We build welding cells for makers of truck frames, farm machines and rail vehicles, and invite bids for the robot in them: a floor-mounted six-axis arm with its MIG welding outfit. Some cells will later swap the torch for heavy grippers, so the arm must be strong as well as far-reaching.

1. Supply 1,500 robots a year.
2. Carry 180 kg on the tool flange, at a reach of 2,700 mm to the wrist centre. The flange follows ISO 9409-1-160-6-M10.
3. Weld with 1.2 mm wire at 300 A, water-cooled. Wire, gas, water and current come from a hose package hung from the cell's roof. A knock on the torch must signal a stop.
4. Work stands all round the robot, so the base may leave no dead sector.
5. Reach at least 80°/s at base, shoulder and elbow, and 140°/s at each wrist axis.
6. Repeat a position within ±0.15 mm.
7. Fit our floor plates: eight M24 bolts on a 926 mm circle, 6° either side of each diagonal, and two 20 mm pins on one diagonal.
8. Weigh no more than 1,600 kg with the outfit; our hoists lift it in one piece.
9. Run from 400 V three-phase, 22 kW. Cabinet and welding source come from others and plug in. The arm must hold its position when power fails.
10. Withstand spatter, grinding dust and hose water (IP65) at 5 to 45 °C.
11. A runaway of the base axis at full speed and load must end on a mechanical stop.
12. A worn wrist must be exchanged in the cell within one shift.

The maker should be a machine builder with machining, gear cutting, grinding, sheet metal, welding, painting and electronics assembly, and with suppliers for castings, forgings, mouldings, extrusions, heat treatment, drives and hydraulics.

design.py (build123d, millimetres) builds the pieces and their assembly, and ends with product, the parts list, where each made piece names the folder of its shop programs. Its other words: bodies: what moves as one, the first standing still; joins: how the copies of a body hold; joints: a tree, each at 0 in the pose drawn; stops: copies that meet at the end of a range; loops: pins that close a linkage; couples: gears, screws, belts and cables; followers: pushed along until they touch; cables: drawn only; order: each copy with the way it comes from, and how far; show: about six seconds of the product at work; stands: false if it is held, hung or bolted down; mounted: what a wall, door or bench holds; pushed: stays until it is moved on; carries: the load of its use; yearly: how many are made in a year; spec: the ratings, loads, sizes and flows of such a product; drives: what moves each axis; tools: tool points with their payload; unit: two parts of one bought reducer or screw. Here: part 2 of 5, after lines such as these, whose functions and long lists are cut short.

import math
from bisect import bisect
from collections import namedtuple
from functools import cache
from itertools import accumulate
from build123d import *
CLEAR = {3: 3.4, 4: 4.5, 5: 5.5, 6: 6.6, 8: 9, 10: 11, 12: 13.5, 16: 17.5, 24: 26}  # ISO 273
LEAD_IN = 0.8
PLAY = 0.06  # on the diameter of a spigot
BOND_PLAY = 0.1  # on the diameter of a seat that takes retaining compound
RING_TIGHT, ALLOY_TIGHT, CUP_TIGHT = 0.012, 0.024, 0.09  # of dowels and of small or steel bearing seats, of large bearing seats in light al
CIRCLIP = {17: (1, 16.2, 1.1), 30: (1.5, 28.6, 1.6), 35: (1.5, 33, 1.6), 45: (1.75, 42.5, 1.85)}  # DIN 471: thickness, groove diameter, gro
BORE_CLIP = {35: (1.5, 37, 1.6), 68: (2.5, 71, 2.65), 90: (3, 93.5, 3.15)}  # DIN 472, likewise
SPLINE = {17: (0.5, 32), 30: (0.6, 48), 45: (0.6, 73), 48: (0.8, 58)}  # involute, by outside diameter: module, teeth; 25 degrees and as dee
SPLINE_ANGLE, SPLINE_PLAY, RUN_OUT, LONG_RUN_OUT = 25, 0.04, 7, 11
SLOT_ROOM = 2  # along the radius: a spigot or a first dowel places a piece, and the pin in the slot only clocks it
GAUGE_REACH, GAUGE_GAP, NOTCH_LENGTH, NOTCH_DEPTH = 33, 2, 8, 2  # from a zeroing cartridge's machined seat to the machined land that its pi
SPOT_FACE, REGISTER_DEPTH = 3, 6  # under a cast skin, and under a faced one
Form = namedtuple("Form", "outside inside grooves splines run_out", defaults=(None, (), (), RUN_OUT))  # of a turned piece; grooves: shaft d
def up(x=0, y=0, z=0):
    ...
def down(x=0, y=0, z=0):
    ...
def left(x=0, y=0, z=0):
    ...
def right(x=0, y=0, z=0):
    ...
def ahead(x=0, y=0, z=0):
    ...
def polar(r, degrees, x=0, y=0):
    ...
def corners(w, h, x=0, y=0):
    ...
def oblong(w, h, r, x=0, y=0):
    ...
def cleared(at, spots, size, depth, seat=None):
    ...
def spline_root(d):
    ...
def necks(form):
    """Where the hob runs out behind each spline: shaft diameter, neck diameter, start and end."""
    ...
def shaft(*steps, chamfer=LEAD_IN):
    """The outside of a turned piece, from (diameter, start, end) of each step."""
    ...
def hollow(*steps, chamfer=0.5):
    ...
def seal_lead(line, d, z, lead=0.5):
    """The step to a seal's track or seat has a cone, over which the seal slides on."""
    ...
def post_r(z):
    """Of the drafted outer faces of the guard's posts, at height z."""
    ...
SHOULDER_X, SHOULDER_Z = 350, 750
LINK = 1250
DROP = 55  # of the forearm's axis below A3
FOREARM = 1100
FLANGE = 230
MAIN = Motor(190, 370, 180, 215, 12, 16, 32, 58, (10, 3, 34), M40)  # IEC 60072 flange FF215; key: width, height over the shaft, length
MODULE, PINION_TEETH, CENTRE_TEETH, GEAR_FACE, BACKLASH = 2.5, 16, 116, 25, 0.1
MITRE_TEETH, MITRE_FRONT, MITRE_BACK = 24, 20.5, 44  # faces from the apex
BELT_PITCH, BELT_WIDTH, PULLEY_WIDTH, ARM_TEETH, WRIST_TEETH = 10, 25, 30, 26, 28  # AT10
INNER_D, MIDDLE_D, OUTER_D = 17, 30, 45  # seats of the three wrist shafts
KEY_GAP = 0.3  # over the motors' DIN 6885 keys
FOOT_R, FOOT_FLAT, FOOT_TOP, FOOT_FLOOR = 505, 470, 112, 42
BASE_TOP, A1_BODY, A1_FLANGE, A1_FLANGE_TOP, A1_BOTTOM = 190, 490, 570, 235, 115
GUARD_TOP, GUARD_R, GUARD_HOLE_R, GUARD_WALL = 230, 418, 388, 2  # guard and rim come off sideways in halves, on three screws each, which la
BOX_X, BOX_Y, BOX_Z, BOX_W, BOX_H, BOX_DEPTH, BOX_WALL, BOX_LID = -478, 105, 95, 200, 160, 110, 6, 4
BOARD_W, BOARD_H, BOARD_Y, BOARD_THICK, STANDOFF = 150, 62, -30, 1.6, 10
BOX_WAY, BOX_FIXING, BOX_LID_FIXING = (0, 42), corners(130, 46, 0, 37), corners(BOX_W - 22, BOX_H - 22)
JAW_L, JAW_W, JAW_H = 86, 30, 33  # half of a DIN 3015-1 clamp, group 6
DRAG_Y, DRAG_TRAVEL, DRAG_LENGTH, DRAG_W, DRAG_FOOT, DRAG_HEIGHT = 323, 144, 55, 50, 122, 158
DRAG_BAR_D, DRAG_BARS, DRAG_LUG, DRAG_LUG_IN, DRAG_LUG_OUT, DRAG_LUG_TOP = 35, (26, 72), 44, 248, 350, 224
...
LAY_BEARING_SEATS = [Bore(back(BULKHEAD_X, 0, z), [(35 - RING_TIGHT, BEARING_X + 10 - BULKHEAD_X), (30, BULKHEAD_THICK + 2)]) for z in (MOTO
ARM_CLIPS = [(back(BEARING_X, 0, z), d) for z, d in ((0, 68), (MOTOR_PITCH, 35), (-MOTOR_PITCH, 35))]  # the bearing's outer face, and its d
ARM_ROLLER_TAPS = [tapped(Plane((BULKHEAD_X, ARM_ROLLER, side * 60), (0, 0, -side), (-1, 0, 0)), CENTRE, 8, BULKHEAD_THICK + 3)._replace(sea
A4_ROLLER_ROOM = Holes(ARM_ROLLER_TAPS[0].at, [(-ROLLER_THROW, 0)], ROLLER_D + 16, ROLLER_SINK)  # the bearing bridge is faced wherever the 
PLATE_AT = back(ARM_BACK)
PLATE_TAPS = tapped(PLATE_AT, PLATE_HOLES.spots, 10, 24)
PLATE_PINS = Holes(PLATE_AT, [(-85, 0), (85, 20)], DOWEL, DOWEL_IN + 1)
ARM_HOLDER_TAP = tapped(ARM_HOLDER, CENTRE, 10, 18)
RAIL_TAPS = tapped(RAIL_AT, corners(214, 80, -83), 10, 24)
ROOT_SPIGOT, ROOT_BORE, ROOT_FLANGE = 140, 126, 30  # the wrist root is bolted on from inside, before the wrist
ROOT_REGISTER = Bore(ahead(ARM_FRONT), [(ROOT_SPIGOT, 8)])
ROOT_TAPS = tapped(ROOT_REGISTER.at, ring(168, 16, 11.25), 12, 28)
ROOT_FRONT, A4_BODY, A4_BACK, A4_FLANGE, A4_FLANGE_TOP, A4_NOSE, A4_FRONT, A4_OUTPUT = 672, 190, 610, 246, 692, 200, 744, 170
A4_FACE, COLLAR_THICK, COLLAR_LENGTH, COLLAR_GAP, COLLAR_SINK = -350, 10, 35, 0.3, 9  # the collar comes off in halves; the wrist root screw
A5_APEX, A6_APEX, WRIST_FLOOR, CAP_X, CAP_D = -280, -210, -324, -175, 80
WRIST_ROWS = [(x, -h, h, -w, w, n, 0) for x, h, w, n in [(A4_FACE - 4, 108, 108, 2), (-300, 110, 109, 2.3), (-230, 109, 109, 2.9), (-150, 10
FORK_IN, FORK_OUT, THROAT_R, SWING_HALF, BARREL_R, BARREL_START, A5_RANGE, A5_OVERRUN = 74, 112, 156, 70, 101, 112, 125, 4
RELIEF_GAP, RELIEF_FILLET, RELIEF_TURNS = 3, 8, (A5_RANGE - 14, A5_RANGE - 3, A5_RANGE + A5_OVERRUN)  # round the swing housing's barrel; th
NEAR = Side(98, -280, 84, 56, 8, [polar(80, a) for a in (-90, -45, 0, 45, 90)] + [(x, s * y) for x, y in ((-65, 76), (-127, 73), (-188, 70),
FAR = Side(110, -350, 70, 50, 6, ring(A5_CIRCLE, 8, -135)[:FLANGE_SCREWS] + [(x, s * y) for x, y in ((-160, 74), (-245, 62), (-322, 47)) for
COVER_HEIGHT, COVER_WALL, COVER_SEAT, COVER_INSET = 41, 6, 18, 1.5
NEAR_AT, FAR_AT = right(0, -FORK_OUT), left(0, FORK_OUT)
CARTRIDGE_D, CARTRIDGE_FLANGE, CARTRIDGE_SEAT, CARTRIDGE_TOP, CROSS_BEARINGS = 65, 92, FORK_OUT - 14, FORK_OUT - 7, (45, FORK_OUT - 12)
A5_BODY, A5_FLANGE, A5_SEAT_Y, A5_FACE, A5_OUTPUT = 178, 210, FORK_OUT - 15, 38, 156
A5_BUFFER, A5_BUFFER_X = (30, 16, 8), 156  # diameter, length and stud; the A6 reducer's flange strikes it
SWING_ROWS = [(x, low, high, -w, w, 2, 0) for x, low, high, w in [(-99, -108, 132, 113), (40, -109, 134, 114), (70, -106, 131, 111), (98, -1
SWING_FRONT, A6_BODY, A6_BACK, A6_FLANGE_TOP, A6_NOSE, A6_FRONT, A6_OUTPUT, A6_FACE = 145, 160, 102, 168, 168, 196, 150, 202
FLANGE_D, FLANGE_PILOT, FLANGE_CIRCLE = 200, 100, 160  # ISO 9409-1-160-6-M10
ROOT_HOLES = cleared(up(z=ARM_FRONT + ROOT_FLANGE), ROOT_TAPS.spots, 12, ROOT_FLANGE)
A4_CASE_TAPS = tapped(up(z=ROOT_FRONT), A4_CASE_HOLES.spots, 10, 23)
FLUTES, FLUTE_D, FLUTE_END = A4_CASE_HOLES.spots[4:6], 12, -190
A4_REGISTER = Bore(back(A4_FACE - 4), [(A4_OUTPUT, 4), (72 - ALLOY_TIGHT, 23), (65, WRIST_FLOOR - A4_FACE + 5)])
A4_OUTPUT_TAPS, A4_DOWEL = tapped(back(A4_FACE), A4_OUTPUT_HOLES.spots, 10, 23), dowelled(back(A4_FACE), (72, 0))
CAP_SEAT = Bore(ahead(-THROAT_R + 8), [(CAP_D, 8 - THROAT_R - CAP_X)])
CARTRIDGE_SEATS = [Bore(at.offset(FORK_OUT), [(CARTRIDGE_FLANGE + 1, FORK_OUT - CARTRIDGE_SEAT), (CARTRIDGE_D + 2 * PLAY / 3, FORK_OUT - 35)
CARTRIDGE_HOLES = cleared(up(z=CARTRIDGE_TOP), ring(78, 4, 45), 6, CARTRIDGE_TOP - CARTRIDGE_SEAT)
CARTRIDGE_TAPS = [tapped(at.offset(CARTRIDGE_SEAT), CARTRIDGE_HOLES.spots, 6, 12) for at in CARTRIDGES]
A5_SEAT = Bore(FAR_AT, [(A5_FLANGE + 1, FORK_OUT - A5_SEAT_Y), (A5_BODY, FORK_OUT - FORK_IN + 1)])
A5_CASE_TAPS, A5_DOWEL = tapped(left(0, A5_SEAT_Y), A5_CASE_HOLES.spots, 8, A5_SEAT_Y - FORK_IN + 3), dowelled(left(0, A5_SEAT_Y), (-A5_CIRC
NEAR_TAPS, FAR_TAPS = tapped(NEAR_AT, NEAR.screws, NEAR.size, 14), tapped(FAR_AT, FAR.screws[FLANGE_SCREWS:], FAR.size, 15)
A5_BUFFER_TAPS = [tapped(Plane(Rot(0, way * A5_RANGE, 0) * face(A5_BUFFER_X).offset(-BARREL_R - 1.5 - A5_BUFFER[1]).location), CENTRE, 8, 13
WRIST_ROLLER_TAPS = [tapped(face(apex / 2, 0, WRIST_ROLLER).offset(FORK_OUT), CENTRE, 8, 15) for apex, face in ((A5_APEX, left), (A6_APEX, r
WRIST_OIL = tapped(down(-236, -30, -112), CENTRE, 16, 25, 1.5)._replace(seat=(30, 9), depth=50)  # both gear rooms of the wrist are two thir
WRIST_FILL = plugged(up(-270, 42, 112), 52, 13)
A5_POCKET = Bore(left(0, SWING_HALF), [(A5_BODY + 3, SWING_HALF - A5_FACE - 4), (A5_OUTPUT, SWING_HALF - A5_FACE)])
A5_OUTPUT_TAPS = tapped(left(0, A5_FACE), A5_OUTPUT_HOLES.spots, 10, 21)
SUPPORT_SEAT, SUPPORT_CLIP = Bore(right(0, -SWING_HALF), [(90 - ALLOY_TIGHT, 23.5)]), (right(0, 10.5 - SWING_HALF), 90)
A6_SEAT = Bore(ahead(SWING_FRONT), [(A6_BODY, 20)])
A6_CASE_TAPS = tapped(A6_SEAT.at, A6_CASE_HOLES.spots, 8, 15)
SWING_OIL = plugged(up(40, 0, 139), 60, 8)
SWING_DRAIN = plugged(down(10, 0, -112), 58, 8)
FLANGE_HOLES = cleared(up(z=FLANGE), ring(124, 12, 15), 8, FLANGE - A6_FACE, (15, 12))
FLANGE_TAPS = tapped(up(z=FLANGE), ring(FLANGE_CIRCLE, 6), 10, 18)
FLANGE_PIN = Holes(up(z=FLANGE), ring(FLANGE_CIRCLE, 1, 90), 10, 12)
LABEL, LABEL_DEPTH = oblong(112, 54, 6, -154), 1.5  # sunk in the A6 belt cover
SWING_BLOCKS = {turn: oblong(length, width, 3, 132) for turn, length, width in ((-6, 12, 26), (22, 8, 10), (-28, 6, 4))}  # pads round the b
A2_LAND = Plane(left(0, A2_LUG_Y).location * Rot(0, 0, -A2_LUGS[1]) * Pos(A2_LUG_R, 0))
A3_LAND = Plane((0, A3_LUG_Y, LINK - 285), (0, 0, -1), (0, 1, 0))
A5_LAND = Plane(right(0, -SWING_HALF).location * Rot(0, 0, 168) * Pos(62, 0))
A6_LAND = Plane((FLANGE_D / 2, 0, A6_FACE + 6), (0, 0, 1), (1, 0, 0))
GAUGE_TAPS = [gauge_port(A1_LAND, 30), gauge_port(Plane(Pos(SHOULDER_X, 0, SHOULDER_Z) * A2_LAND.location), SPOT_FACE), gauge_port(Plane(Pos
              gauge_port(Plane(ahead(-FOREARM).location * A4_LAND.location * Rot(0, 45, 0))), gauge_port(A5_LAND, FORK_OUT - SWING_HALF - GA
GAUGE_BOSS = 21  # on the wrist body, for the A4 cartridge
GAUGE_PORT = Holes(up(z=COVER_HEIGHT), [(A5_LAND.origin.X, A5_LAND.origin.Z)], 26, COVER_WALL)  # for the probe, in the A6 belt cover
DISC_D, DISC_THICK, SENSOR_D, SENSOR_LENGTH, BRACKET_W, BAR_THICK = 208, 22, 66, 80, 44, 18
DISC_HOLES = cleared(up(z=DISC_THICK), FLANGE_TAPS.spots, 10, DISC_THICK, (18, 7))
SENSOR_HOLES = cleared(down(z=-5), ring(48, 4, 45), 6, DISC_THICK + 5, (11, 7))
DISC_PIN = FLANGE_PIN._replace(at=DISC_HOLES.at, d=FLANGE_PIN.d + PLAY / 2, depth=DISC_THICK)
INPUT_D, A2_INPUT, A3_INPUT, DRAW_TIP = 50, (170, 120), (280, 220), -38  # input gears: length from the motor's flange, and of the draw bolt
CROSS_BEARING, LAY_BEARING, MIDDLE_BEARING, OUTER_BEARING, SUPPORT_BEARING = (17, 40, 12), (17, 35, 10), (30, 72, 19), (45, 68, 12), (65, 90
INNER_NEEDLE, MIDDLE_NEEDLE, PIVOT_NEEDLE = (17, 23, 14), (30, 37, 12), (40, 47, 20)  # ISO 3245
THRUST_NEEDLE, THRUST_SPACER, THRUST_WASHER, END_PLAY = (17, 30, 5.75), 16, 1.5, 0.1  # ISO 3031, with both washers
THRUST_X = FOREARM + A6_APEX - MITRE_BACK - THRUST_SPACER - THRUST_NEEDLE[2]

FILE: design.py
A1_SEAL, INPUT_SEAL, TUBE_SEAL = (60, 80, 8), (INPUT_D, 72, 8), (105, 140, 12)  # DIN 3760
CROSS_SEAL, MIDDLE_SEAL, INNER_SEAL, SWING_SEAL = (22, 35, 7), (35, 52, 7), (INNER_D, INNER_NEEDLE[1], 3), (CARTRIDGE_D, SUPPORT_BEARING[1], 7)
CROSS_SEAL_Z, MIDDLE_SEAL_X, INNER_SEAL_X = CROSS_BEARINGS[0] + 22, FOREARM + A4_FACE - 9, THRUST_X - INNER_NEEDLE[2] - INNER_SEAL[2]  # the shoulders behind them
CROSS_TRACK, MIDDLE_TRACK = (CROSS_SEAL[0], CROSS_BEARINGS[0] + 12, CROSS_BEARINGS[1]), (MIDDLE_SEAL[0], MIDDLE_SEAL_X - 6, FOREARM + A4_FACE)  # hardened and plunge-ground
PINION_END, PINION_TOP, PINION_SEAT, PINION_KEYWAY = A1_GEAR_Z - A1_MOTOR_Z, -16, 13, MAIN.shaft / 2 + MAIN.key[1]
CROSS_START, CROSS_END, GEAR_SPLINE = 17, FORK_OUT + PULLEY_WIDTH + 3.5, MITRE_BACK - RUN_OUT
# The wrist is an exchange unit: the forearm's three shafts plug into it by splines, which take up length and heat
OUTER_FRONT, MIDDLE_FRONT, INNER_FRONT, MIDDLE_STUB, INNER_STUB, PLUG_IN, FLOAT = 640, 543, 575, 610, 578, 20, 1
OUTER_STEADY, MIDDLE_STEADY, STUB_STEADY = 493, 483, 645  # rear faces of the front needle bearings in the A4 shaft, the A5 shaft and the A4 reducer
A5_PULLEY, A4_PULLEY = A5_BELT_X - PULLEY_WIDTH / 2, A4_BELT_X - PULLEY_WIDTH / 2  # rear faces

ROOT = Form(shaft((ROOT_SPIGOT - PLAY, ARM_FRONT - 7, ARM_FRONT), (2 * ARM_R, ARM_FRONT, ROOT_FRONT)),
            hollow((ROOT_BORE, ARM_FRONT - 7, ARM_FRONT + ROOT_FLANGE), (A4_BODY, ARM_FRONT + ROOT_FLANGE, ROOT_FRONT), chamfer=1))
DRAG_BAR = Form(shaft((DRAG_BAR_D, -DRAG_BAR_END, DRAG_BAR_END)), None, [(DRAG_BAR_D, -DRAG_BACK - CIRCLIP[DRAG_BAR_D][2]), (DRAG_BAR_D, DRAG_BACK)])
POST_STEP = A1_FLANGE_TOP - POST_TOP
POST = Form(shaft((POST_D + POST_TIGHT, POST_FOOT - POST_TOP, POST_STEP), (POST_D, POST_STEP, 0)))
TUBE = Form(shaft((TUBE_SEAL[0], -TUBE_LENGTH, -72), (TUBE_D - BOND_PLAY, -72, 0), (TUBE_D + 6, 0, TUBE_COLLAR)), hollow((TUBE_BORE, -TUBE_LENGTH, TUBE_COLLAR), chamfer=2))
PINION = Form(shaft((MODULE * (PINION_TEETH + 2), PINION_END, PINION_END + GEAR_FACE), (33, PINION_END + GEAR_FACE, -63), (A1_SEAL[0], -63, PINION_TOP)),
              hollow((20, PINION_END, PINION_END + PINION_SEAT), (CLEAR[12], PINION_END + PINION_SEAT, -MAIN.reach), (MAIN.shaft, -MAIN.reach, PINION_TOP)))
OUTER_SHAFT = Form(shaft((OUTER_D, OUTER_BACK, BEARING_X - 4), (OUTER_D + RING_TIGHT, BEARING_X - 4, BEARING_X + 12), (48, BEARING_X + 12, OUTER_FRONT)),
                   hollow((MIDDLE_NEEDLE[1], OUTER_BACK, OUTER_BACK + 12), (35, OUTER_BACK + 12, OUTER_STEADY), (MIDDLE_NEEDLE[1], OUTER_STEADY, OUTER_STEADY + 12), (39, OUTER_STEADY + 12, OUTER_FRONT)),
                   [(OUTER_D, A4_PULLEY - 1.85)], [(OUTER_D, OUTER_BACK, BEARING_X - LONG_RUN_OUT), (48, OUTER_FRONT, A4_BACK)], LONG_RUN_OUT)
MIDDLE_SHAFT = Form(shaft((MIDDLE_D, MIDDLE_BACK, MIDDLE_FRONT)),
                    hollow((INNER_NEEDLE[1], MIDDLE_BACK, MIDDLE_BACK + 14), (20, MIDDLE_BACK + 14, MIDDLE_STEADY), (INNER_NEEDLE[1], MIDDLE_STEADY, MIDDLE_STEADY + 14), (23.5, MIDDLE_STEADY + 14, MIDDLE_FRONT)),
                    [(MIDDLE_D, A5_PULLEY - 1.6), (MIDDLE_D, A5_PULLEY + PULLEY_WIDTH)], [(MIDDLE_D, MIDDLE_BACK, A5_PULLEY + PLUG_IN), (MIDDLE_D, MIDDLE_FRONT, MIDDLE_FRONT - PLUG_IN)])
INNER_SHAFT = Form(shaft((INNER_D, SHAFT_BACK, INNER_FRONT)), None, [(INNER_D, MIDDLE_BACK - THRUST_WASHER - END_PLAY - 1.1), (INNER_D, MIDDLE_FRONT + THRUST_WASHER + END_PLAY)],
                   [(INNER_D, SHAFT_BACK, COUPLING_X + COUPLING_LENGTH), (INNER_D, INNER_FRONT, INNER_FRONT - PLUG_IN)])
MIDDLE_WRIST_SHAFT = Form(seal_lead(shaft((MIDDLE_D, MIDDLE_STUB, MIDDLE_TRACK[1]), MIDDLE_TRACK, (MIDDLE_D + RING_TIGHT, FOREARM + A4_FACE, FOREARM + A5_APEX - 40), (MIDDLE_D, FOREARM + A5_APEX - 40, THRUST_X)), *MIDDLE_TRACK[:2]),
                          hollow((INNER_NEEDLE[1], MIDDLE_STUB, MIDDLE_STUB + 14), (20, MIDDLE_STUB + 14, INNER_SEAL_X), (INNER_NEEDLE[1], INNER_SEAL_X, THRUST_X)),
                          [(MIDDLE_D, FOREARM + A5_APEX - MITRE_FRONT)], [(MIDDLE_D, MIDDLE_STUB, MIDDLE_STUB + PLUG_IN), (MIDDLE_D, THRUST_X, FOREARM + A5_APEX - GEAR_SPLINE)])
INNER_WRIST_SHAFT = Form(shaft((INNER_D, INNER_STUB, FOREARM + A6_APEX - CROSS_START)), None, [(INNER_D, MIDDLE_STUB - THRUST_WASHER - END_PLAY - 1.1), (INNER_D, FOREARM + A6_APEX - MITRE_FRONT)],
                         [(INNER_D, INNER_STUB, INNER_STUB + PLUG_IN), (INNER_D, FOREARM + A6_APEX - CROSS_START, FOREARM + A6_APEX - GEAR_SPLINE)])
LAY_SHAFT = Form(shaft((INNER_D, SHAFT_BACK, A4_PULLEY + PULLEY_WIDTH), (22, A4_PULLEY + PULLEY_WIDTH, BEARING_X), (INNER_D + RING_TIGHT, BEARING_X, BEARING_X + 14)), None,
                 [(INNER_D, A5_PULLEY - 1.1), (INNER_D, BEARING_X + 10)], [(INNER_D, SHAFT_BACK, A4_PULLEY + PULLEY_WIDTH - LONG_RUN_OUT)], LONG_RUN_OUT)
CROSS_SHAFT = Form(seal_lead(shaft((INNER_D, CROSS_START, 40), (INNER_D + RING_TIGHT, 40, CROSS_TRACK[1]), CROSS_TRACK, (INNER_D + RING_TIGHT, CROSS_BEARINGS[1], FORK_OUT + 4), (INNER_D, FORK_OUT + 4, CROSS_END)), *CROSS_TRACK[:2]), None,
                   [(INNER_D, MITRE_FRONT - 1.1), (INNER_D, FORK_OUT + PULLEY_WIDTH)], [(INNER_D, CROSS_START, GEAR_SPLINE), (INNER_D, CROSS_END, FORK_OUT + RUN_OUT)])
CARTRIDGE = Form(shaft((CARTRIDGE_D + RING_TIGHT, 46, CARTRIDGE_SEAT), (CARTRIDGE_FLANGE, CARTRIDGE_SEAT, CARTRIDGE_TOP), (52, CARTRIDGE_TOP, FORK_OUT)),
                 seal_lead(hollow((CROSS_BEARING[1] - RING_TIGHT, 46, CROSS_BEARINGS[0] + 12), (CROSS_SEAL[1], CROSS_BEARINGS[0] + 12, CROSS_SEAL_Z), (31, CROSS_SEAL_Z, CROSS_BEARINGS[1]),
                                  (CROSS_BEARING[1] - RING_TIGHT, CROSS_BEARINGS[1], FORK_OUT)), CROSS_SEAL[1], CROSS_TRACK[1], -0.5))
BALANCE_PIN = Form(shaft((PIN_D - PLAY / 3, -PIN_LENGTH, 0), (62, 0, PIN_HEAD), chamfer=1), hollow((CLEAR[16], -PIN_LENGTH, -16), (30, -16, PIN_HEAD)))
TOOL_FLANGE = Form(shaft((FLANGE_D, A6_FACE - 4, FLANGE), chamfer=1), hollow((A6_OUTPUT, A6_FACE - 4, A6_FACE), (40, A6_FACE, FLANGE - 8), (FLANGE_PILOT, FLANGE - 8, FLANGE)))
DISC = Form(shaft((FLANGE_PILOT - PLAY, -5, 0), (DISC_D, 0, DISC_THICK), chamfer=1), hollow((30, -5, DISC_THICK)))

# ---------------------------------------------------------------- features

CUT = Mode.SUBTRACT


def outline(points, at=Plane.XY):
    """A sketch through (x, y) or (x, y, corner radius)."""
    with BuildSketch(at) as sketch:
        with BuildLine():
            Polyline(*[p[:2] for p in points], close=True)
        make_face()
        for x, y, r in [p for p in points if len(p) > 2 and p[2]]:
            fillet(sketch.vertices().sort_by_distance((x, y, 0))[0], r)
    return sketch.sketch


def belted(circles, at=Plane.XY):
    """A sketch drawn taut round (x, y, radius), anticlockwise; a negative radius is a hollow."""
    runs = []
    for (x0, y0, r0), (x1, y1, r1) in zip(circles, circles[1:] + circles[:1]):
        turn = math.degrees(math.atan2(y1 - y0, x1 - x0) - math.acos((r0 - r1) / math.hypot(x1 - x0, y1 - y0)))
        runs.append((polar(r0, turn, x0, y0), polar(r1, turn, x1, y1)))
    with BuildSketch(at) as sketch:
        with BuildLine():
            for (a, b), (c, _) in zip(runs, runs[1:] + runs[:1]):
                Line(a, b)
                TangentArc(b, c, tangent=Vector(b) - Vector(a))
        make_face()
    return sketch.sketch


def prism(points, at, height, mode=Mode.ADD):
    return extrude(outline(points, at), amount=height, dir=at.z_dir, mode=mode)


def turned(profile, at=Plane.XY, mode=Mode.ADD):
    """Revolves (radius, z) about the normal of `at`."""
    return revolve(outline(profile, Plane(at.origin, at.x_dir, -at.y_dir)), Axis(at.origin, at.z_dir), mode=mode)


def sleeve(d, z0, z1, hole=0):
    return [(hole / 2, z0), (d / 2, z0), (d / 2, z1), (hole / 2, z1)]


def boss(at, d, depth, draft=3, mode=Mode.ADD):
    """A cast boss whose top is `at`."""
    return turned([(0, 0), (d / 2, 0), (d / 2 + depth * math.tan(math.radians(draft)), -depth), (0, -depth)], at, mode)


def drafted(circles, at, depth, draft=2, mode=Mode.ADD):
    """A cast pad round circles, whose top is `at`."""
    grown = depth * math.tan(math.radians(draft))
    pad = extrude(belted([(x, y, r + grown) for x, y, r in circles]), amount=depth, taper=draft, mode=Mode.PRIVATE)
    return add(at.offset(-depth).location * pad, mode=mode)


def spots(holes):
    return [Plane(holes.at.location * Pos(x, y)) for x, y in holes.spots]


def drill(*patterns):
    cutters = []
    for holes in patterns:
        steps = ([holes.seat] if holes.seat else []) + ([(holes.tap, holes.thread)] if holes.tap else []) + [(holes.d, holes.depth)]
        tops = [0] + [depth for _, depth in steps]
        with BuildPart() as cutter:
            turned([(0, 0), *(p for (d, depth), top in zip(steps, tops) for p in ((d / 2, -top), (d / 2, -depth))), (0, -holes.depth)])
        cutters += [at.location * cutter.part for at in spots(holes)]
    add(cutters, mode=CUT)


def slot_turn(way, centre):
    (x, y), = way.spots
    return math.degrees(math.atan2(y - centre[1], x - centre[0]))


def radial_slot(way, centre=(0, 0)):
    with BuildSketch(way.at) as slot:
        with Locations(*way.spots):
            SlotCenterToCenter(SLOT_ROOM, way.d, rotation=slot_turn(way, centre))
    extrude(slot.sketch, amount=way.depth, dir=-way.at.z_dir, mode=CUT)


def ledges(steps):
    """Diameter, start, end and lead-in of each step; the way through a bearing's shoulder has no lead-in."""
    return [(d, top, depth, LEAD_IN * (wider - d > 10)) for (d, depth), (wider, top) in zip(steps, [(math.inf, 0), *steps])]


def bore(*bores):
    cutters = []
    for at, steps in bores:
        wall = [p for d, top, depth, lead in ledges(steps) for p in ((d / 2 + lead, -top), (d / 2, -top - lead), (d / 2, -depth))]
        cutters.append(turned([(0, 0), *dict.fromkeys(wall), (0, wall[-1][1])], at, Mode.PRIVATE))
    add(cutters, mode=CUT)


def clip_grooves(*clips):
    for at, d in clips:
        turned(sleeve(BORE_CLIP[d][1], 0, BORE_CLIP[d][2]), at, CUT)


def notch(*lands):
    """A 90 degree V along each land's x, for the pin of a zeroing cartridge."""
    for land in lands:
        drafted([(way * NOTCH_LENGTH / 2, 0, 0.1) for way in (-1, 1)], Plane(land.location * down(z=0.1 - NOTCH_DEPTH).location), NOTCH_DEPTH + 1, 45, CUT)


def keyed_bore(d, z0, z1, width, height):
    turned(sleeve(d, z0, z1), mode=CUT)
    prism(corners(d / 2, width, d / 4 + height + KEY_GAP), up(z=z0), z1 - z0, CUT)


def half_tooth(r, module, teeth, pressure, backlash):
    """Half the angle that an involute tooth takes up at radius r."""
    pitch_r = module * teeth / 2
    base_r = pitch_r * math.cos(math.radians(pressure))
    involute = lambda radius: math.tan(math.acos(base_r / radius)) - math.acos(base_r / radius)
    return math.degrees((math.pi * module / 2 - backlash) / (2 * pitch_r) + involute(pitch_r) - involute(max(r, base_r)))


def spline_gaps(d, z0, z1):
    """Cuts a shaft's spline, with a tooth toward +x."""
    (module, teeth), root_r, top_r = SPLINE[d], spline_root(d) / 2, d / 2 + 0.05
    flank = lambda side, turn=0: [polar(r, turn + side * half_tooth(r, module, teeth, SPLINE_ANGLE, SPLINE_PLAY)) for r in (root_r, (root_r + top_r) / 2, top_r)]
    with BuildLine(mode=Mode.PRIVATE) as tooth:
        for side in (-1, 1):
            ThreePointArc(*flank(side))
        Line(flank(-1)[-1], flank(1)[-1])
        Line(flank(1)[0], flank(-1, 360 / teeth)[0])
    gaps = Face(Wire.make_circle(d), [Wire([edge.rotate(Axis.Z, 360 * k / teeth) for k in range(teeth) for edge in tooth.edges()])])
    extrude(Pos(0, 0, min(z0, z1)) * gaps, amount=abs(z1 - z0), dir=(0, 0, 1), mode=CUT)


def splined_bore(d, z0, z1):  # with straight flanks
    module, teeth = SPLINE[d]
    slope = math.tan(math.radians(SPLINE_ANGLE - 90 / teeth))
    gap = [Vector(module * (teeth / 2 + height), side * module * (math.pi / 4 - height * slope)) for side, height in ((-1, -0.9), (-1, 1.2), (1, 1.2), (1, -0.9))]
    section = Face(Wire.make_polygon([p.rotate(Axis.Z, 360 * k / teeth) + (0, 0, z0) for k in range(teeth) for p in gap]))
    extrude(section, amount=z1 - z0, dir=(0, 0, 1), mode=CUT)


def spur_teeth(teeth, z, turn=0):
    """A sketch of an involute wheel with a tooth at `turn`."""
    pitch_r, angle = MODULE * teeth / 2, math.radians(20)
    base_r, root_r, tip_r = pitch_r * math.cos(angle), pitch_r - 1.25 * MODULE, pitch_r + MODULE
    half = lambda r: half_tooth(r, MODULE, teeth, 20, BACKLASH)
    start = max(base_r, root_r)
    radii = [start + (tip_r - start) * (k / 4) ** 1.5 for k in range(5)]
    with BuildSketch(up(z=z)) as sketch:
        with BuildLine() as tooth:
            for side in (-1, 1):
                Spline(*[polar(r, side * half(r)) for r in radii])
                if root_r < base_r:
                    Line(polar(root_r, side * half(root_r)), polar(base_r, side * half(base_r)))
            ThreePointArc(polar(tip_r, -half(tip_r)), (tip_r, 0), polar(tip_r, half(tip_r)))
            ThreePointArc(polar(root_r, half(root_r)), polar(root_r, 180 / teeth), polar(root_r, 360 / teeth - half(root_r)))
        add(Face(Wire([edge.rotate(Axis.Z, turn + 360 * k / teeth) for k in range(teeth) for edge in tooth.edges()])))
    return sketch.sketch


def section(x, y0, y1, z0, z1, n, mid, slope):
    """The outline across X at x: y0 to y1 wide at height mid, z0 to z1 high. n: 2 an ellipse, 6 nearly square, above and below mid."""
    y, half, edges = (y0 + y1) / 2, (y1 - y0) / 2, []
    for high, power in zip((z1 - mid, z0 - mid), n):
        lean = min(slope * abs(high), 0.6 * half)
        turns = [k * math.pi / 400 for k in range(401)]
        rise = [abs(math.sin(t)) ** (2 / power) if 0 < k < 400 else 0 for k, t in enumerate(turns)]
        fine = [Vector(x, y + (half - lean * r) * math.copysign(abs(math.cos(t)) ** (2 / power), math.cos(t)), mid + high * r) for t, r in zip(turns, rise)]
        run = [0, *accumulate((b - a).length for a, b in zip(fine, fine[1:]))]
        marks = [(bisect(run, s := run[-1] * k / 12) - 1, s) for k in range(1, 12)]
        points = [fine[0], *(fine[i] + (fine[i + 1] - fine[i]) * ((s - run[i]) / (run[i + 1] - run[i])) for i, s in marks), fine[-1]]
        ways = [Vector(0, -lean, way * high).normalized() * (run[-1] / 12) for way in (1, -1)]
        edges.append(Edge.make_spline(points, ways, parameters=list(range(13)), scale=False))
    return Wire(edges)


def rounded(row, depth, dome):
    """Rows that close an end over depth, as a barrel about Z or as a dome."""
    x, y0, y1, z0, z1, n, mid = row
    y = (y0 + y1) / 2
    return [(x + depth * (1 - math.sqrt(1 - f * f)), y + (y0 - y) * f, y + (y1 - y) * f, mid + (z0 - mid) * (f if dome else 1), mid + (z1 - mid) * (f if dome else 1), n, mid)
            for f in (0.08, 0.2, 0.3, 0.4, 0.5, 0.6, 0.7, 0.8, 0.87, 0.93, 0.97, 0.99, 1)]


def even(rows, count):
    """Rows at even steps, on curves through the given ones."""
    flat = [(*r[:5], *r[5], r[6]) for r in rows]
    steps = [math.hypot(b[0] - a[0], max(abs(v - u) for u, v in zip(a[1:5], b[1:5]))) for a, b in zip(flat, flat[1:])]
    rates = [[(v - u) / h for u, v in zip(a, b)] for a, b, h in zip(flat, flat[1:], steps)]
    slopes = [rates[0], *([2 * p * q / (p + q) if p * q > 0 else 0 for p, q in zip(a, b)] for a, b in zip(rates, rates[1:])), rates[-1]]
    out = []
    for i in range(count):
        s, k = i * sum(steps) / (count - 1), 0
        while k < len(steps) - 1 and s > steps[k]:
            s, k = s - steps[k], k + 1
        t, h = s / steps[k], steps[k]
        r = [(1 + 2 * t) * (1 - t) ** 2 * a + t * (1 - t) ** 2 * h * p + t * t * (3 - 2 * t) * b + t * t * (t - 1) * h * q for a, b, p, q in zip(flat[k], flat[k + 1], slopes[k], slopes[k + 1])]
        out.append((*r[:5], (r[5], r[6]), r[7]))
    return out


def body(rows, at=Plane.XY, wall=0, start=0, end=0, dome=False, draft=1.5, count=14):
    """A smooth solid along X through rows (x, y0, y1, z0, z1, n, mid), rounded over start and end; with a wall, the room inside it."""
    rows = [(*r[:5], r[5] if isinstance(r[5], tuple) else (r[5], r[5]), r[6] if len(r) > 6 else (r[3] + r[4]) / 2) for r in rows]
    rows = [(x, y0 + wall, y1 - wall, z0 + wall, z1 - wall, n, mid) for x, y0, y1, z0, z1, n, mid in rows]
    if start:
        rows = rounded((rows[0][0] + wall, *rows[0][1:]), start - wall, dome) + rows[1:]
    if end:
        rows = rows[:-1] + rounded((rows[-1][0] - wall, *rows[-1][1:]), wall - end, dome)[::-1]
    return Solid.make_loft([at * section(*r, math.tan(math.radians(draft))) for r in even(rows, count)])


# ---------------------------------------------------------------- castings


def foot_flats(half, z0, z1, mode):
    return loft([outline(corners(2 * half, 2 * half), up(z=z0)), outline(corners(2 * half - (z1 - z0) / 10, 2 * half - (z1 - z0) / 10), up(z=z1))], ruled=True, mode=mode)


@cache
def base_casting():
    with BuildPart() as room:
        turned([(0, -1), (FOOT_R - 22, -1), (FOOT_R - 23, 55, 20), (FOOT_R - 66, FOOT_TOP - 19, 20), (A1_BODY / 2 + 30, FOOT_TOP - 17, 10), (A1_BODY / 2 + 26, 135), (A1_BODY / 2 + 4, 148), (A1_BODY / 2 + 3, BASE_TOP - 30), (0, BASE_TOP - 30)])
        foot_flats(FOOT_FLAT - 20, -2, BASE_TOP, Mode.INTERSECT)
        for turn in (45, 135, 225, 315):  # feet under the floor bolts, each with a rib
            drafted([(560, -100, 20), (560, 100, 20), (420, 85, 20), (420, -85, 20)], Plane(Rot(0, 0, turn) * down(z=-2).location), 120, mode=CUT)
            drafted([(275, 0, 9), (430, 0, 9)], Plane(Rot(0, 0, turn) * down(z=20).location), 90, mode=CUT)
        drafted([(x, -DRAG_Y, 9) for x in (-280, 280)], down(z=50), 60, mode=CUT)  # rib under the trailing stop
        drafted(oblong(JAW_W - 12, JAW_L - 12, 8), BASE_CLAMP_TAPS.at, 30, 5, CUT)
    with BuildPart() as posts:
        for at in GUARD_POSTS:
            boss(at, GUARD_POST_D, GUARD_TOP - FOOT_TOP + 6)
        turned([(0, 0), (post_r(0), 0), (post_r(GUARD_TOP), GUARD_TOP), (0, GUARD_TOP)], mode=Mode.INTERSECT)
    with BuildPart() as base:
        turned([(0, 0), (FOOT_R, 0), (FOOT_R - 3, 62, 30), (FOOT_R - 58, FOOT_TOP - 2, 30), (A1_FLANGE / 2 + 10, FOOT_TOP, 12), (A1_FLANGE / 2 + 5, BASE_TOP), (0, BASE_TOP)])
        foot_flats(FOOT_FLAT, -1, BASE_TOP + 1, Mode.INTERSECT)
        loft([outline(corners(60, 490, BOX_X + 30)), outline(corners(56, 480, BOX_X + 28), up(z=FOOT_TOP - 8))], ruled=True)  # pad for the connector boxes
        add(posts.part)
        for side in (-1, 1):  # lugs of the trailing stop, each with a buttress
            plan = [(DRAG_FACE + 2, DRAG_LUG_IN + 7, 7), (DRAG_BACK - 2, DRAG_LUG_IN + 7, 7), (DRAG_BACK - 11, DRAG_LUG_OUT - 16, 16), (DRAG_FACE + 2, DRAG_LUG_OUT + 10, 7)]
            drafted([(side * x, y, r) for x, y, r in plan[::side]], up(z=DRAG_LUG_TOP), DRAG_LUG_TOP - FOOT_TOP + 6, 1.5)
            drafted([(side * 192, DRAG_LUG_IN + 12, 20), (side * 166, DRAG_LUG_IN - 24, 24)], up(z=BASE_TOP - 8), BASE_TOP - FOOT_TOP)  # web to the reducer's seat
            loft([outline(oblong(end - DRAG_FACE, BUTTRESS_W + more, 8, side * (end + DRAG_FACE) / 2, DRAG_LUG_IN + BUTTRESS_W / 2), up(z=z))
                  for end, more, z in ((BUTTRESS_END, 3, FOOT_TOP - 6), (DRAG_BACK + 14, -3, DRAG_LUG_TOP - 2))], ruled=True)
        add(room.part, mode=CUT)
        for turn in (45, 135, 225, 315):  # pockets for the floor bolts
            drafted([(560, -70, 24), (560, 70, 24), (452, 58, 24), (452, -58, 24)], Plane(Rot(0, 0, turn) * down(z=FOOT_FLOOR - 3).location), 90, 3, CUT)
            drafted([(461, -48, 24), (461, 48, 24)], Plane(Rot(0, 0, turn) * FLOOR_HOLES.at.location), 5, 10)
    return base.part


def make_base():
    with BuildPart() as base:
        add(base_casting())
        bore(A1_SEAT)
        for x in DRAG_CUTS:
            extrude(belted([(x, y, 10) for y in DRAG_CUT_ENDS], up(z=DRAG_FLOOR)), amount=DRAG_HEIGHT, mode=CUT)
        drill(A1_CASE_TAPS, FLOOR_HOLES, FLOOR_PINS, *GUARD_TAPS, *BOX_TAPS, *BOX_WAYS, EARTH_TAP, *DRAG_LUG_HOLES, BASE_CLAMP_TAPS, DRAIN_TAP, POST_SEAT)
    return base.part

@cache
def column_skin():
    with BuildPart() as cheek:
        extrude(belted([(SHOULDER_X, SHOULDER_Z, CHEEK_R), (-20, 110, 70), (290, 130, 60), (490, 365, -140)], right(0, 4)), amount=-CHEEK_W)
        fillet(cheek.faces().sort_by(Axis.Y)[-1].edges(), 30)
        fillet(cheek.faces().sort_by(Axis.Y)[0].edges(), 22)
        prism([(5, DECK_Z + 12), (CHEEK_W + 3, DECK_Z + 12), (CHEEK_W - 11, 1000), (19, 1000)], ahead(-500), 1200, Mode.INTERSECT)
        loft([outline(oblong(length, w, 10, x, y), up(z=z)) for length, w, x, y, z in RIDGE], ruled=True)
        drafted([(0, 0, 79), (A1_CENTRES, 0, 131)], Plane(A1_AT.location * down(z=380).location), 500, mode=CUT)  # room for the A1 motor and the harness
    with BuildPart() as tail:
        add(body(TAIL))
        prism([(BALANCE_Y + y, z, r) for y, z, r in ((-142, 520, 0), (-134, 396, 16), (-60, 386, 60), (60, 386, 60), (134, 396, 16), (142, 520, 0))], ahead(-600), 700, CUT)
        turned([(0, -1), (A1_PAD_R + 3, -1), (A1_PAD_R + 6, 100), (0, 100)], A1_MOTOR_AT, CUT)
    with BuildPart() as column:
        turned([(0, DECK_Z), (DECK_R, DECK_Z), (DECK_R - 1, 304, 6), (384, 311, 8), (374, 328, 8), (295, 360, 60), (50, 368), (0, 368)])
        drafted([(0, 0, A1_PAD_R), (-A1_CENTRES, 0, TUBE_PAD_R)], A1_MOTOR_AT, 60, 8)  # pad for the A1 motor and the harness tube
        prism(corners(GATE_W, 10, 0, DECK_R - 5), up(z=DECK_Z), GATE_H)  # flat where the gate is cut off
        add(cheek.part)
        add(tail.part)
        for side, seat in zip((-1, 1), EAR_SEATS):
            add(ear(side))
            boss(seat.at, EAR_BOSS, 14, 20)
        turned([(0, 0), (52, 0), (54, -38, 8), (84, -38, 8), (86, 0), (A1_PAD_R + 2, 0), (A1_PAD_R + 5, 100), (0, 100)], A1_MOTOR_AT, CUT)  # trough under the A1 motor
        boss(A2_REGISTER.at, A2_BOSS, 24, 20)
        drafted(STOP_PAD, A2_STOP_AT, 30, 10)
        extrude(belted([(0, 0, 17), (205 - A2_LUG_R, 0, 22)], GAUGE_TAPS[1].at), amount=-21 - SPOT_FACE)  # ear of the A2 zeroing cartridge
        for taps in LIFTING_TAPS[:2]:
            boss(taps.at, 44, 46)
        for at in (*DECK_HOLDERS, A1_OIL.at):
            boss(at, 38, 36, 6)
    return column.part


def ear(side):
    """One of the two ears that carry the counterbalance."""
    with BuildPart() as plate:
        extrude(belted([(PIVOT_X, PIVOT_Z, 68), (-517, 432, 34), (-230, 410, 34)], right(0, BALANCE_Y + side * (EAR_IN - 1))), amount=side * (EAR_IN - EAR_OUT - 1))
        fillet(plate.edges().filter_by(Axis.Y, reverse=True), 14)
        prism([(BALANCE_Y + side * y, z) for y, z in ((EAR_IN, 400), (EAR_OUT - 1, 400), (EAR_OUT - 8, 730), (EAR_IN + 8, 730))], ahead(-600), 500, Mode.INTERSECT)
    return plate.part


def column_recess():
    with BuildPart() as recess:
        drafted([(0, 0, RECESS_R), (-185, -338, 44), (-78, -338, 44), (140, -385, -166)], right(SHOULDER_X, A2_MOTOR_Y - 10, SHOULDER_Z), 260, 1)
        fillet(recess.faces().sort_by(Axis.Y)[0].edges(), 10)
        boss(A2_MOTOR_AT, 340, 12, 20, CUT)
        boss(LIFTING_TAPS[2].at, 42, 50, 0, CUT)
    return recess.part


def column_underside():
    with BuildPart() as room:
        turned([(234, DECK_Z - 5), (412, DECK_Z - 5), (411, 294), (372, 299), (364, 317, 8), (290, 346, 30), (212, 349, 10), (212, 316, 8), (234, 304)])
        turned([(0, DECK_Z - 5), (160, DECK_Z - 5), (157, 350, 10), (72, 353, 8), (70, 332), (0, 332)])
        loft([belted([(62, 106, 27), (80, 162, 22), (16, 162, 20)], up(z=342)), belted([(100, 72, 8), (106, 156, 8), (88, 154, 7)], up(z=650))], ruled=True)  # hollow in the cheek's back
        for turn in TAIL_RIBS:  # they carry the counterbalance's pull into the ring
            drafted([(200, 0, 10), (385, 0, 10)], Plane(Rot(0, 0, turn) * down(z=RIB_Z).location), 60, mode=CUT)
        drafted(STOP_PAD, A1_STOP_AT, 60, mode=CUT)
        boss(down(*POST_SPOT, POST_TOP + 14), 34, 44, mode=CUT)
        drafted([(x, DRAG_Y, 15) for x in (-205, 205)], down(z=DECK_Z + 7), 62, mode=CUT)  # beam behind the A1 stop
    return room.part


@cache
def column_casting():
    with BuildPart() as column:
        add(column_skin())
        add(column_recess(), mode=CUT)
        add(column_underside(), mode=CUT)
    return column.part


def make_column():
    with BuildPart() as column:
        add(column_casting())
        bore(A1_REGISTER, TUBE_SEAT, A1_MOTOR_SEAT, A2_REGISTER, A2_MOTOR_SEAT, *EAR_SEATS)
        drill(A1_OUTPUT_TAPS, A1_MOTOR_TAPS, A2_CARRIER_HOLES, A2_MOTOR_TAPS, A1_STOP_TAPS, A2_STOP_TAPS, A1_STOP_SEAT, A2_STOP_SEAT, A1_DOWEL, *LIFTING_TAPS, *DECK_HOLDER_TAPS, A1_OIL, A2_OIL,
              RIDGE_CLAMP_TAPS, HARNESS_PORT, *GAUGE_TAPS[:2])
    return column.part


def outboard(line, inward=0, mode=Mode.ADD):
    """All that lies beyond a line of the link arm's side view."""
    points = [(p[0] + inward, *p[1:]) for p in line]
    return prism([*points, (-520, line[-1][1]), (-520, line[0][1])], ahead(-400), 800, mode)


@cache
def link_loft(wall=0):
    return body(LINK_ROWS, ALONG_LINK, wall, HUB_R, HEAD_R, draft=0, count=44)


@cache
def link_skin():
    with BuildPart() as link:
        add(link_loft())
        outboard(LINK_SIDE, mode=CUT)
        turned([(0, 0), (HUB_R - 4, 0), (HUB_R + 6, -14), (300, -14), (360, 60), (0, 60)], A2_SEAT.at, CUT)
        turned([(0, 0), (HEAD_R + 24, 0), (HEAD_R + 90, 30), (0, 30)], A3_REGISTER.at, CUT)
        for at in spots(BOSS_TAPS):
            boss(at, 30, 72, 3)
    return link.part


@cache
def link_duct():
    """The cable way, from the mouth above the hub to the hollow head."""
    with BuildPart() as duct:
        add(link_loft(LINK_WALL))
        outboard(DUCT_FLOOR, mode=Mode.INTERSECT)
        prism(corners(DUCT_W, LID_LENGTH - 40), LID_AT.offset(-30), 50)
        for at in spots(BOSS_TAPS):
            boss(at.offset(-2), 28, 38, 0, CUT)
        for at in spots(LID_TAPS):
            boss(at.offset(30), 14, 48, 0, CUT)
    return duct.part


@cache
def link_room():
    """The closed box behind the cable way; its core stands on three windows."""
    with BuildPart() as room:
        add(link_loft(LINK_WALL))
        outboard(DUCT_FLOOR, LINK_WALL, CUT)
        turned([(0, -112), (HUB_R - 12, -112, 30), (HUB_R - 12, 100), (0, 100)], A2_SEAT.at, CUT)
        turned([(0, -30), (310, -30), (370, 60), (0, 60)], A2_SEAT.at, CUT)
        prism([(0, 140), (-162, 140), (-162, 60), (-500, 60), (-500, 1090), (0, 1090)], ahead(-300), 600, Mode.INTERSECT)
        prism(corners(100, 100, -232, 90), right(), 300, CUT)
        boss(LINK_HOLDERS[0], 38, 70, 0, CUT)
        for z in LINK_WINDOWS:
            extrude(belted([(0, z - 35, 28), (0, z + 35, 28)], right(0, -250)), amount=90)
    return room.part


def link_fittings():
    """Lugs, pads and ribs on the outer side."""
    with BuildPart() as lug:
        extrude(belted([(PIN_X, PIN_Z, 52), (-110, 60, 30), (-105, 170, 26), (-160, 110, 24)], right(0, -226)), amount=44)
        fillet(lug.faces().sort_by(Axis.Y)[0].edges(), 12)
    add(lug.part)
    boss(PIN_SEAT.at, 70, 8, 20)
    turned([(0, 90), (PIN_BOSS_R, 90, 10), (PIN_BOSS_R, 174, 3), (0, 174)], right(PIN_X, 0, PIN_Z))
    drafted([(-125, 50, 22), (-112, 150, 18), (-158, 105, 18)], right(0, -240), 80)
    loft([outline([(-85, -62), (25, -185), (-70, -42)], right(0, HUB_FACE + 1)), outline([(-82, -56), (-55, -84), (-78, -51)], right(0, HUB_FACE - 13))], ruled=True)
    loft([outline([(-62, -44), (92, -13), (92, -9), (-62, 8)], right(0, HUB_FACE + 1)), outline([(-58, -6), (10, -7), (10, -5), (-58, 0)], right(0, HUB_FACE - 20))], ruled=True)
    boss(A3_OUTPUT_HOLES.at, 232, 6, 20)
    boss(LINK_HOLDERS[0], 38, 30, 6)
    boss(LINK_HOLDERS[1], 34, 80, 2)
    for at in spots(STRAP_TAPS):
        boss(at, 18, 96, 2)


def link_stops():
    for turn in A2_LUGS:
        at = Plane(right().location * Rot(0, 0, turn))
        turned([(0, -A2_LUG_Y), (LUG_R, -A2_LUG_Y, 4), (LUG_R, 90), (0, 90)], Plane(at.location * Pos(A2_LUG_R, 0)))
        loft([*(belted([(A2_LUG_R, 0, LUG_R + 1), (205, 0, 48)], at.offset(y)) for y in (63, 100)), belted([(218, 0, 6), (200, 0, 12)], at.offset(145))], ruled=True)
    for turn in A3_LUGS:
        x, z = polar(A3_LUG_R, turn, 0, LINK)
        turned([(0, -A3_LUG_Y), (LUG_R, -A3_LUG_Y, 4), (LUG_R, 178, 10), (LUG_R + 9, 208), (0, 208)], right(x, 0, z))
    boss(A3_LAND, 22, 80, 5)


def rod_slot(mode=Mode.ADD):
    extrude(belted([(PIN_X, PIN_Z, 44), (PIN_X - 40, PIN_Z + 170, 30)], right(0, BALANCE_Y + 24)), amount=48, mode=mode)


def link_pocket(mode=Mode.ADD):
    turned([(0, -20), (A2_BODY / 2 + 4, -20), (A2_BODY / 2 + 2, -86, 4), (170, -88), (165, -100), (0, -100)], A2_SEAT.at, mode)


@cache
def link_casting():
    with BuildPart() as link:
        add(link_skin())
        add(link_duct(), mode=CUT)
        link_fittings()
        link_stops()
        rod_slot(CUT)
        add(link_room(), mode=CUT)
        link_pocket(CUT)
    return link.part


def make_link_arm():
    with BuildPart() as link:
        add(link_casting())
        bore(A2_SEAT, A3_REGISTER, PIN_SEAT)
        drill(A2_CASE_TAPS, A3_OUTPUT_HOLES, PIN_TAP, LID_TAPS, BOSS_TAPS, *LINK_HOLDER_TAPS, STRAP_TAPS)
        notch(A2_LAND, A3_LAND)
    return link.part


@cache
def forearm_skin():
    with BuildPart() as arm:
        add(body(ARM_ROWS, ALONG_ARM))
        turned([(0, 0), (60, 0), (150, 14), (0, 14)], right(285, -110, 12), CUT)  # flat for the maker's plate
        prism(PLATE_OUTLINE, PLATE_AT, -32)
        turned([(0, ARM_FRONT - 44), (ARM_R - 8, ARM_FRONT - 44), (ARM_R, ARM_FRONT - 24), (ARM_R, ARM_FRONT), (0, ARM_FRONT)], ahead())
        boss(A3_SEAT.at, A3_BOSS, 80, 2)
        drafted(A3_MOTOR_PAD, A3_MOTOR_AT, 56, 6)
        drafted(STOP_PAD, A3_STOP_AT, 70, 3)
        extrude(belted([(0, 0, 16), (-110, 0, 28)], GAUGE_TAPS[2].at), amount=-20 - SPOT_FACE)  # ear of the A3 zeroing cartridge
        boss(BELT_PORT.at, 54, 16, 10)
        prism(oblong(34, 80, 16, 0, 24), ARM_HOLDER, -34)
        for at in spots(RAIL_TAPS)[:2]:
            prism(oblong(34, 116, 16, 0, -40), at, -76)
    return arm.part


@cache
def forearm_room():
    with BuildPart() as room:
        add(body(ARM_ROWS, ALONG_ARM, ARM_WALL))
        prism(corners(400, 600), ahead(ARM_BACK + 34), ARM_FRONT - ARM_BACK - 74, Mode.INTERSECT)
        prism(oblong(140, 400, 40), PLATE_AT.offset(10), -50)
        turned(sleeve(ROOT_BORE, ARM_FRONT - 60, ARM_FRONT + 10), ahead())
        turned([(0, 45), (160, 45, 14), (176, 75), (176, 130), (0, 130)], right(0, 0, DROP), CUT)  # wall of the A3 oil room
        prism(corners(100, 600), ahead(BULKHEAD_X), BULKHEAD_THICK, CUT)  # bearing bridge
        prism(oblong(STOP_W + 20, STOP_H + 20, 20), A3_STOP_AT, -46, CUT)
        prism(oblong(38, 60, 17, 0, -11), A3_OIL.at, -60, CUT)
        for at in spots(RAIL_TAPS)[:2]:
            prism(oblong(32, 114, 15, 0, -40), at, -40, CUT)
    return room.part


def forearm_pockets(mode=Mode.ADD):
    turned([(0, -20), (A3_BODY / 2 + 3, -20), (A3_BODY / 2 + 2, -58, 4), (55, -58), (52, -55), (0, -55)], A3_SEAT.at, mode)
    turned(sleeve(A3_MOTOR_WAY, -50, 10), A3_MOTOR_AT, mode)


@cache
def forearm_casting():
    with BuildPart() as arm:
        add(forearm_skin())
        add(forearm_room(), mode=CUT)
        forearm_pockets(CUT)
    return arm.part


def make_forearm():
    with BuildPart() as arm:
        add(forearm_casting())
        bore(A3_SEAT, A3_SEAL_SEAT, A3_MOTOR_SEAT, OUTER_BEARING_SEAT, *LAY_BEARING_SEATS, ROOT_REGISTER)
        clip_grooves(*ARM_CLIPS)
        drill(A3_CASE_TAPS, A3_MOTOR_TAPS, A3_STOP_TAPS, A3_STOP_SEAT, A3_DOWEL, A3_OIL, BELT_PORT, *KEY_PORTS, *ARM_ROLLER_TAPS, PLATE_TAPS, PLATE_PINS, ARM_HOLDER_TAP, RAIL_TAPS, ROOT_TAPS, GAUGE_TAPS[2])
        drill(A4_ROLLER_ROOM)
    return arm.part


def cheek(side, inset=0):
    return [(0, 0, side.r - inset), *((side.tail + side.corner, way * (side.half - side.corner), side.corner - inset) for way in (1, -1))]


@cache
def wrist_skin():
    with BuildPart() as wrist:
        add(body(WRIST_ROWS, ALONG_ARM, draft=0, count=10))
        for side, at in ((NEAR, NEAR_AT), (FAR, FAR_AT)):
            drafted(cheek(side), at, FORK_OUT, 1.5)
            prism(corners(800, 300), at, 20, CUT)
        boss(GAUGE_TAPS[3].at, GAUGE_BOSS, 19)
    return wrist.part


def swing_flats():
    """The sides of the swing housing, and the shoulders where they run out into its barrel."""
    for side in (-1, 1):
        prism([(-150, side * SWING_HALF), (BARREL_START, side * SWING_HALF, 3), (BARREL_START + 22, side * 130), (-150, side * 130)], up(z=-200), 400, CUT)


@cache
def wrist_room():
    """The gear room, the gap of the fork, and the reliefs that the swing housing dips into."""
    with BuildPart() as relief:
        turned(sleeve(2 * (BARREL_R + RELIEF_GAP), 0, 300), Plane((0, 0, 0), (0, 0, 1), (1, 0, 0)))
        start = BARREL_START - RELIEF_GAP - 1
        prism([(start + 22, 130), (start, SWING_HALF, 30), (start, -SWING_HALF, 30), (start + 22, -130), (310, -130), (310, 130)], up(z=-200), 400, Mode.INTERSECT)
        fillet(relief.faces().filter_by(GeomType.CYLINDER).sort_by(SortBy.AREA)[-1].edges().filter_by_position(Axis.X, 0, start + 22), RELIEF_FILLET)
    with BuildPart() as room:
        turned([(0, WRIST_FLOOR), (52, WRIST_FLOOR), (62, WRIST_FLOOR + 9), (84, WRIST_FLOOR + 9, 12), (84, CAP_X - 4), (0, CAP_X - 4)], ahead())
        prism([(-400, -90), (-236, -90), (-202, -39), (-100, -39), (-100, 39), (-202, 39), (-236, 90), (-400, 90)], left(0, -62), 124, Mode.INTERSECT)
        turned(sleeve(CAP_D - 6, CAP_X - 10, -100), ahead())
        turned([(0, -FORK_IN), (THROAT_R, -FORK_IN, 12), (THROAT_R, FORK_IN, 12), (0, FORK_IN)], left())
        for turn in RELIEF_TURNS:
            add([Rot(0, way * turn, 0) * relief.part for way in (-1, 1)])
        for taps in A5_BUFFER_TAPS:
            turned([(0, 0), (A5_BUFFER[0] / 2 + 1, 0), (A5_BUFFER[0] / 2 + 4, A5_BUFFER[1]), (0, A5_BUFFER[1])], taps.at)
    return room.part


@cache
def wrist_casting():
    with BuildPart() as wrist:
        add(wrist_skin())
        add(wrist_room(), mode=CUT)
    return wrist.part


def make_wrist_body():
    with BuildPart() as wrist:
        add(wrist_casting())
        bore(A4_REGISTER, CAP_SEAT, *CARTRIDGE_SEATS, A5_SEAT)
        for y, z in FLUTES:
            extrude(belted([(y, z, FLUTE_D / 2), (y, z + 40, FLUTE_D / 2)], ahead(FLUTE_END)), amount=A4_FACE - 5 - FLUTE_END, mode=CUT)
        drill(A4_OUTPUT_TAPS, A4_DOWEL, *CARTRIDGE_TAPS, A5_CASE_TAPS, A5_DOWEL, NEAR_TAPS, FAR_TAPS, *A5_BUFFER_TAPS, *WRIST_ROLLER_TAPS, WRIST_OIL, WRIST_FILL, *GAUGE_TAPS[3:5])
    return wrist.part


@cache
def swing_skin():
    with BuildPart() as swing:
        add(body(SWING_ROWS, ALONG_ARM, start=118, dome=True, count=22))
        turned([(0, BARREL_START - 12), (BARREL_R - 8, BARREL_START - 12), (BARREL_R, BARREL_START + 2), (BARREL_R, SWING_FRONT), (0, SWING_FRONT)], ahead())
        boss(A5_POCKET.at, A5_BODY + 16, SWING_HALF, 1.5)
        for turn, block in SWING_BLOCKS.items():
            drafted(block, Plane(Rot(turn, 0, 0) * right(0, -BARREL_R - 1).location), 10, 12)
        swing_flats()
    return swing.part


@cache
def swing_room():
    with BuildPart() as room:
        extrude(belted([(0, 0, 70), (28, 62, 46)], right(0, 8)), amount=46)
        fillet(room.edges().filter_by(Axis.Y, reverse=True), 16)
        turned([(0, -SWING_HALF - 10), (41, -SWING_HALF - 10), (41, -20), (44, -20), (44, A5_FACE + 4), (0, A5_FACE + 4)], left())
        turned([(0, 10), (34, 10), (34, A6_BACK - 4), (62, A6_BACK - 4), (62, SWING_FRONT - 20), (0, SWING_FRONT - 20)], ahead())
    return room.part


@cache
def swing_casting():
    with BuildPart() as swing:
        add(swing_skin())
        add(swing_room(), mode=CUT)
    return swing.part


def make_swing_housing():
    with BuildPart() as swing:
        add(swing_casting())
        bore(A5_POCKET, SUPPORT_SEAT, A6_SEAT)
        clip_grooves(SUPPORT_CLIP)
        drill(A5_OUTPUT_TAPS, A6_CASE_TAPS, SWING_OIL, SWING_DRAIN)
        notch(A5_LAND)
    return swing.part


def cover_holes(side):
    return cleared(up(z=COVER_HEIGHT), side.screws, side.size, COVER_HEIGHT, (2 * side.size - 1, COVER_HEIGHT - COVER_SEAT))


def cover_casting(side):
    with BuildPart() as room:
        drafted(cheek(side, COVER_WALL + 3), up(z=COVER_HEIGHT - COVER_WALL), COVER_HEIGHT)
        fillet(room.faces().sort_by(Axis.Z)[-1].edges(), 28)
        for x, y in side.screws:  # bosses, each tied to the wall
            out = Vector(x - min(max(x, side.tail + side.corner), 0), y).normalized() * 20
            drafted([(x, -y, side.size + 3), (x + out.X, -y - out.Y, side.size + 3)], down(z=-COVER_WALL - 1), COVER_HEIGHT + 5, mode=CUT)
    with BuildPart() as cover:
        drafted(cheek(side, COVER_INSET), up(z=COVER_HEIGHT), COVER_HEIGHT)
        fillet(cover.faces().sort_by(Axis.Z)[-1].edges(), 34)
        add(room.part, mode=CUT)
        if side is NEAR:
            drafted(LABEL, down(z=COVER_HEIGHT - LABEL_DEPTH), 3, 15, CUT)
    return cover.part


def make_a6_belt_cover():
    with BuildPart() as cover:
        add(cover_casting(NEAR))
        drill(cover_holes(NEAR), GAUGE_PORT)
    return cover.part


def make_a5_belt_cover():
    with BuildPart() as cover:
        add(cover_casting(FAR))
        drill(cover_holes(FAR))
    return cover.part


def box_casting():
    with BuildPart() as room:
        drafted(oblong(BOX_W - 40, BOX_H - 40, 11), down(z=BOX_WALL), BOX_DEPTH, 1.5)
        fillet(room.faces().sort_by(Axis.Z)[0].edges(), 4)
        for x, y in BOX_LID_FIXING:
            drafted([(x, y, 8), (x * 1.1, y * 1.1, 14)], up(z=BOX_DEPTH + 10), BOX_DEPTH + 10, 1.5, CUT)
    with BuildPart() as box:
        drafted(oblong(BOX_W - 26, BOX_H - 26, 10), down(), BOX_DEPTH, 1.5)
        add(room.part, mode=CUT)
        for at in spots(BOARD_TAPS):
            boss(at, 7, STANDOFF + 1, 8)
    return box.part


def make_connector_box():
    with BuildPart() as box:
        add(box_casting())
        drill(BOX_HOLES, BOX_PORT, BOX_LID_TAPS, BOARD_TAPS)
    return box.part


# ---------------------------------------------------------------- turned pieces


def lathe(form):
    inside = form.inside or [(0, form.outside[0][1]), (0, form.outside[-1][1])]
    turned(form.outside + inside[::-1])
    for d, z in form.grooves:
        turned(sleeve(d + 1, z, z + CIRCLIP[d][2], CIRCLIP[d][1]), mode=CUT)
    for d, neck, start, end in necks(form):
        turned(sleeve(d + 1, start, end, neck), mode=CUT)
    for spline in form.splines:
        spline_gaps(*spline)


def make_wrist_root():
    with BuildPart() as root:
        lathe(ROOT)
        drill(ROOT_HOLES, A4_CASE_TAPS)
    return root.part


def make_stop_bar():
    with BuildPart() as bar:
        lathe(DRAG_BAR)
    return bar.part

def make_harness_tube():
    with BuildPart() as tube:
        lathe(TUBE)
    return tube.part


def make_a1_pinion():
    with BuildPart() as pinion:
        lathe(PINION)
        with BuildSketch(up(z=PINION_END)):
            Circle(MODULE * PINION_TEETH)
            add(spur_teeth(PINION_TEETH, 0), mode=CUT)
        extrude(amount=GEAR_FACE, mode=CUT)
        extrude(belted([(0, 0, MAIN.key[0] / 2), (PINION_KEYWAY, 0, MAIN.key[0] / 2)], up(z=-MAIN.reach)), amount=MAIN.reach, mode=CUT)
    return pinion.part


def make_a4_shaft():
    with BuildPart() as tube:
        lathe(OUTER_SHAFT)
    return tube.part


def make_a5_shaft():
    with BuildPart() as tube:
        lathe(MIDDLE_SHAFT)
    return tube.part


def make_a6_shaft():
    with BuildPart() as rod:
        lathe(INNER_SHAFT)
    return rod.part


def make_a5_wrist_shaft():
    with BuildPart() as tube:
        lathe(MIDDLE_WRIST_SHAFT)
    return tube.part


def make_a6_wrist_shaft():
    with BuildPart() as rod:
        lathe(INNER_WRIST_SHAFT)
    return rod.part


def make_lay_shaft():
    with BuildPart() as rod:
        lathe(LAY_SHAFT)
    return rod.part


def make_cross_shaft():
    with BuildPart() as rod:
        lathe(CROSS_SHAFT)
    return rod.part


def make_bearing_cartridge():
    with BuildPart() as cartridge:
        lathe(CARTRIDGE)
        drill(CARTRIDGE_HOLES)
    return cartridge.part


def make_balance_pin():
    with BuildPart() as pin:
        lathe(BALANCE_PIN)
    return pin.part


def make_tool_flange():
    with BuildPart() as flange:
        lathe(TOOL_FLANGE)
        drill(FLANGE_HOLES, FLANGE_TAPS, FLANGE_PIN)
        notch(A6_LAND)
    return flange.part


def make_adapter_disc():
    with BuildPart() as disc:
        lathe(DISC)
        drill(DISC_HOLES, SENSOR_HOLES)
        radial_slot(DISC_PIN)
    return disc.part
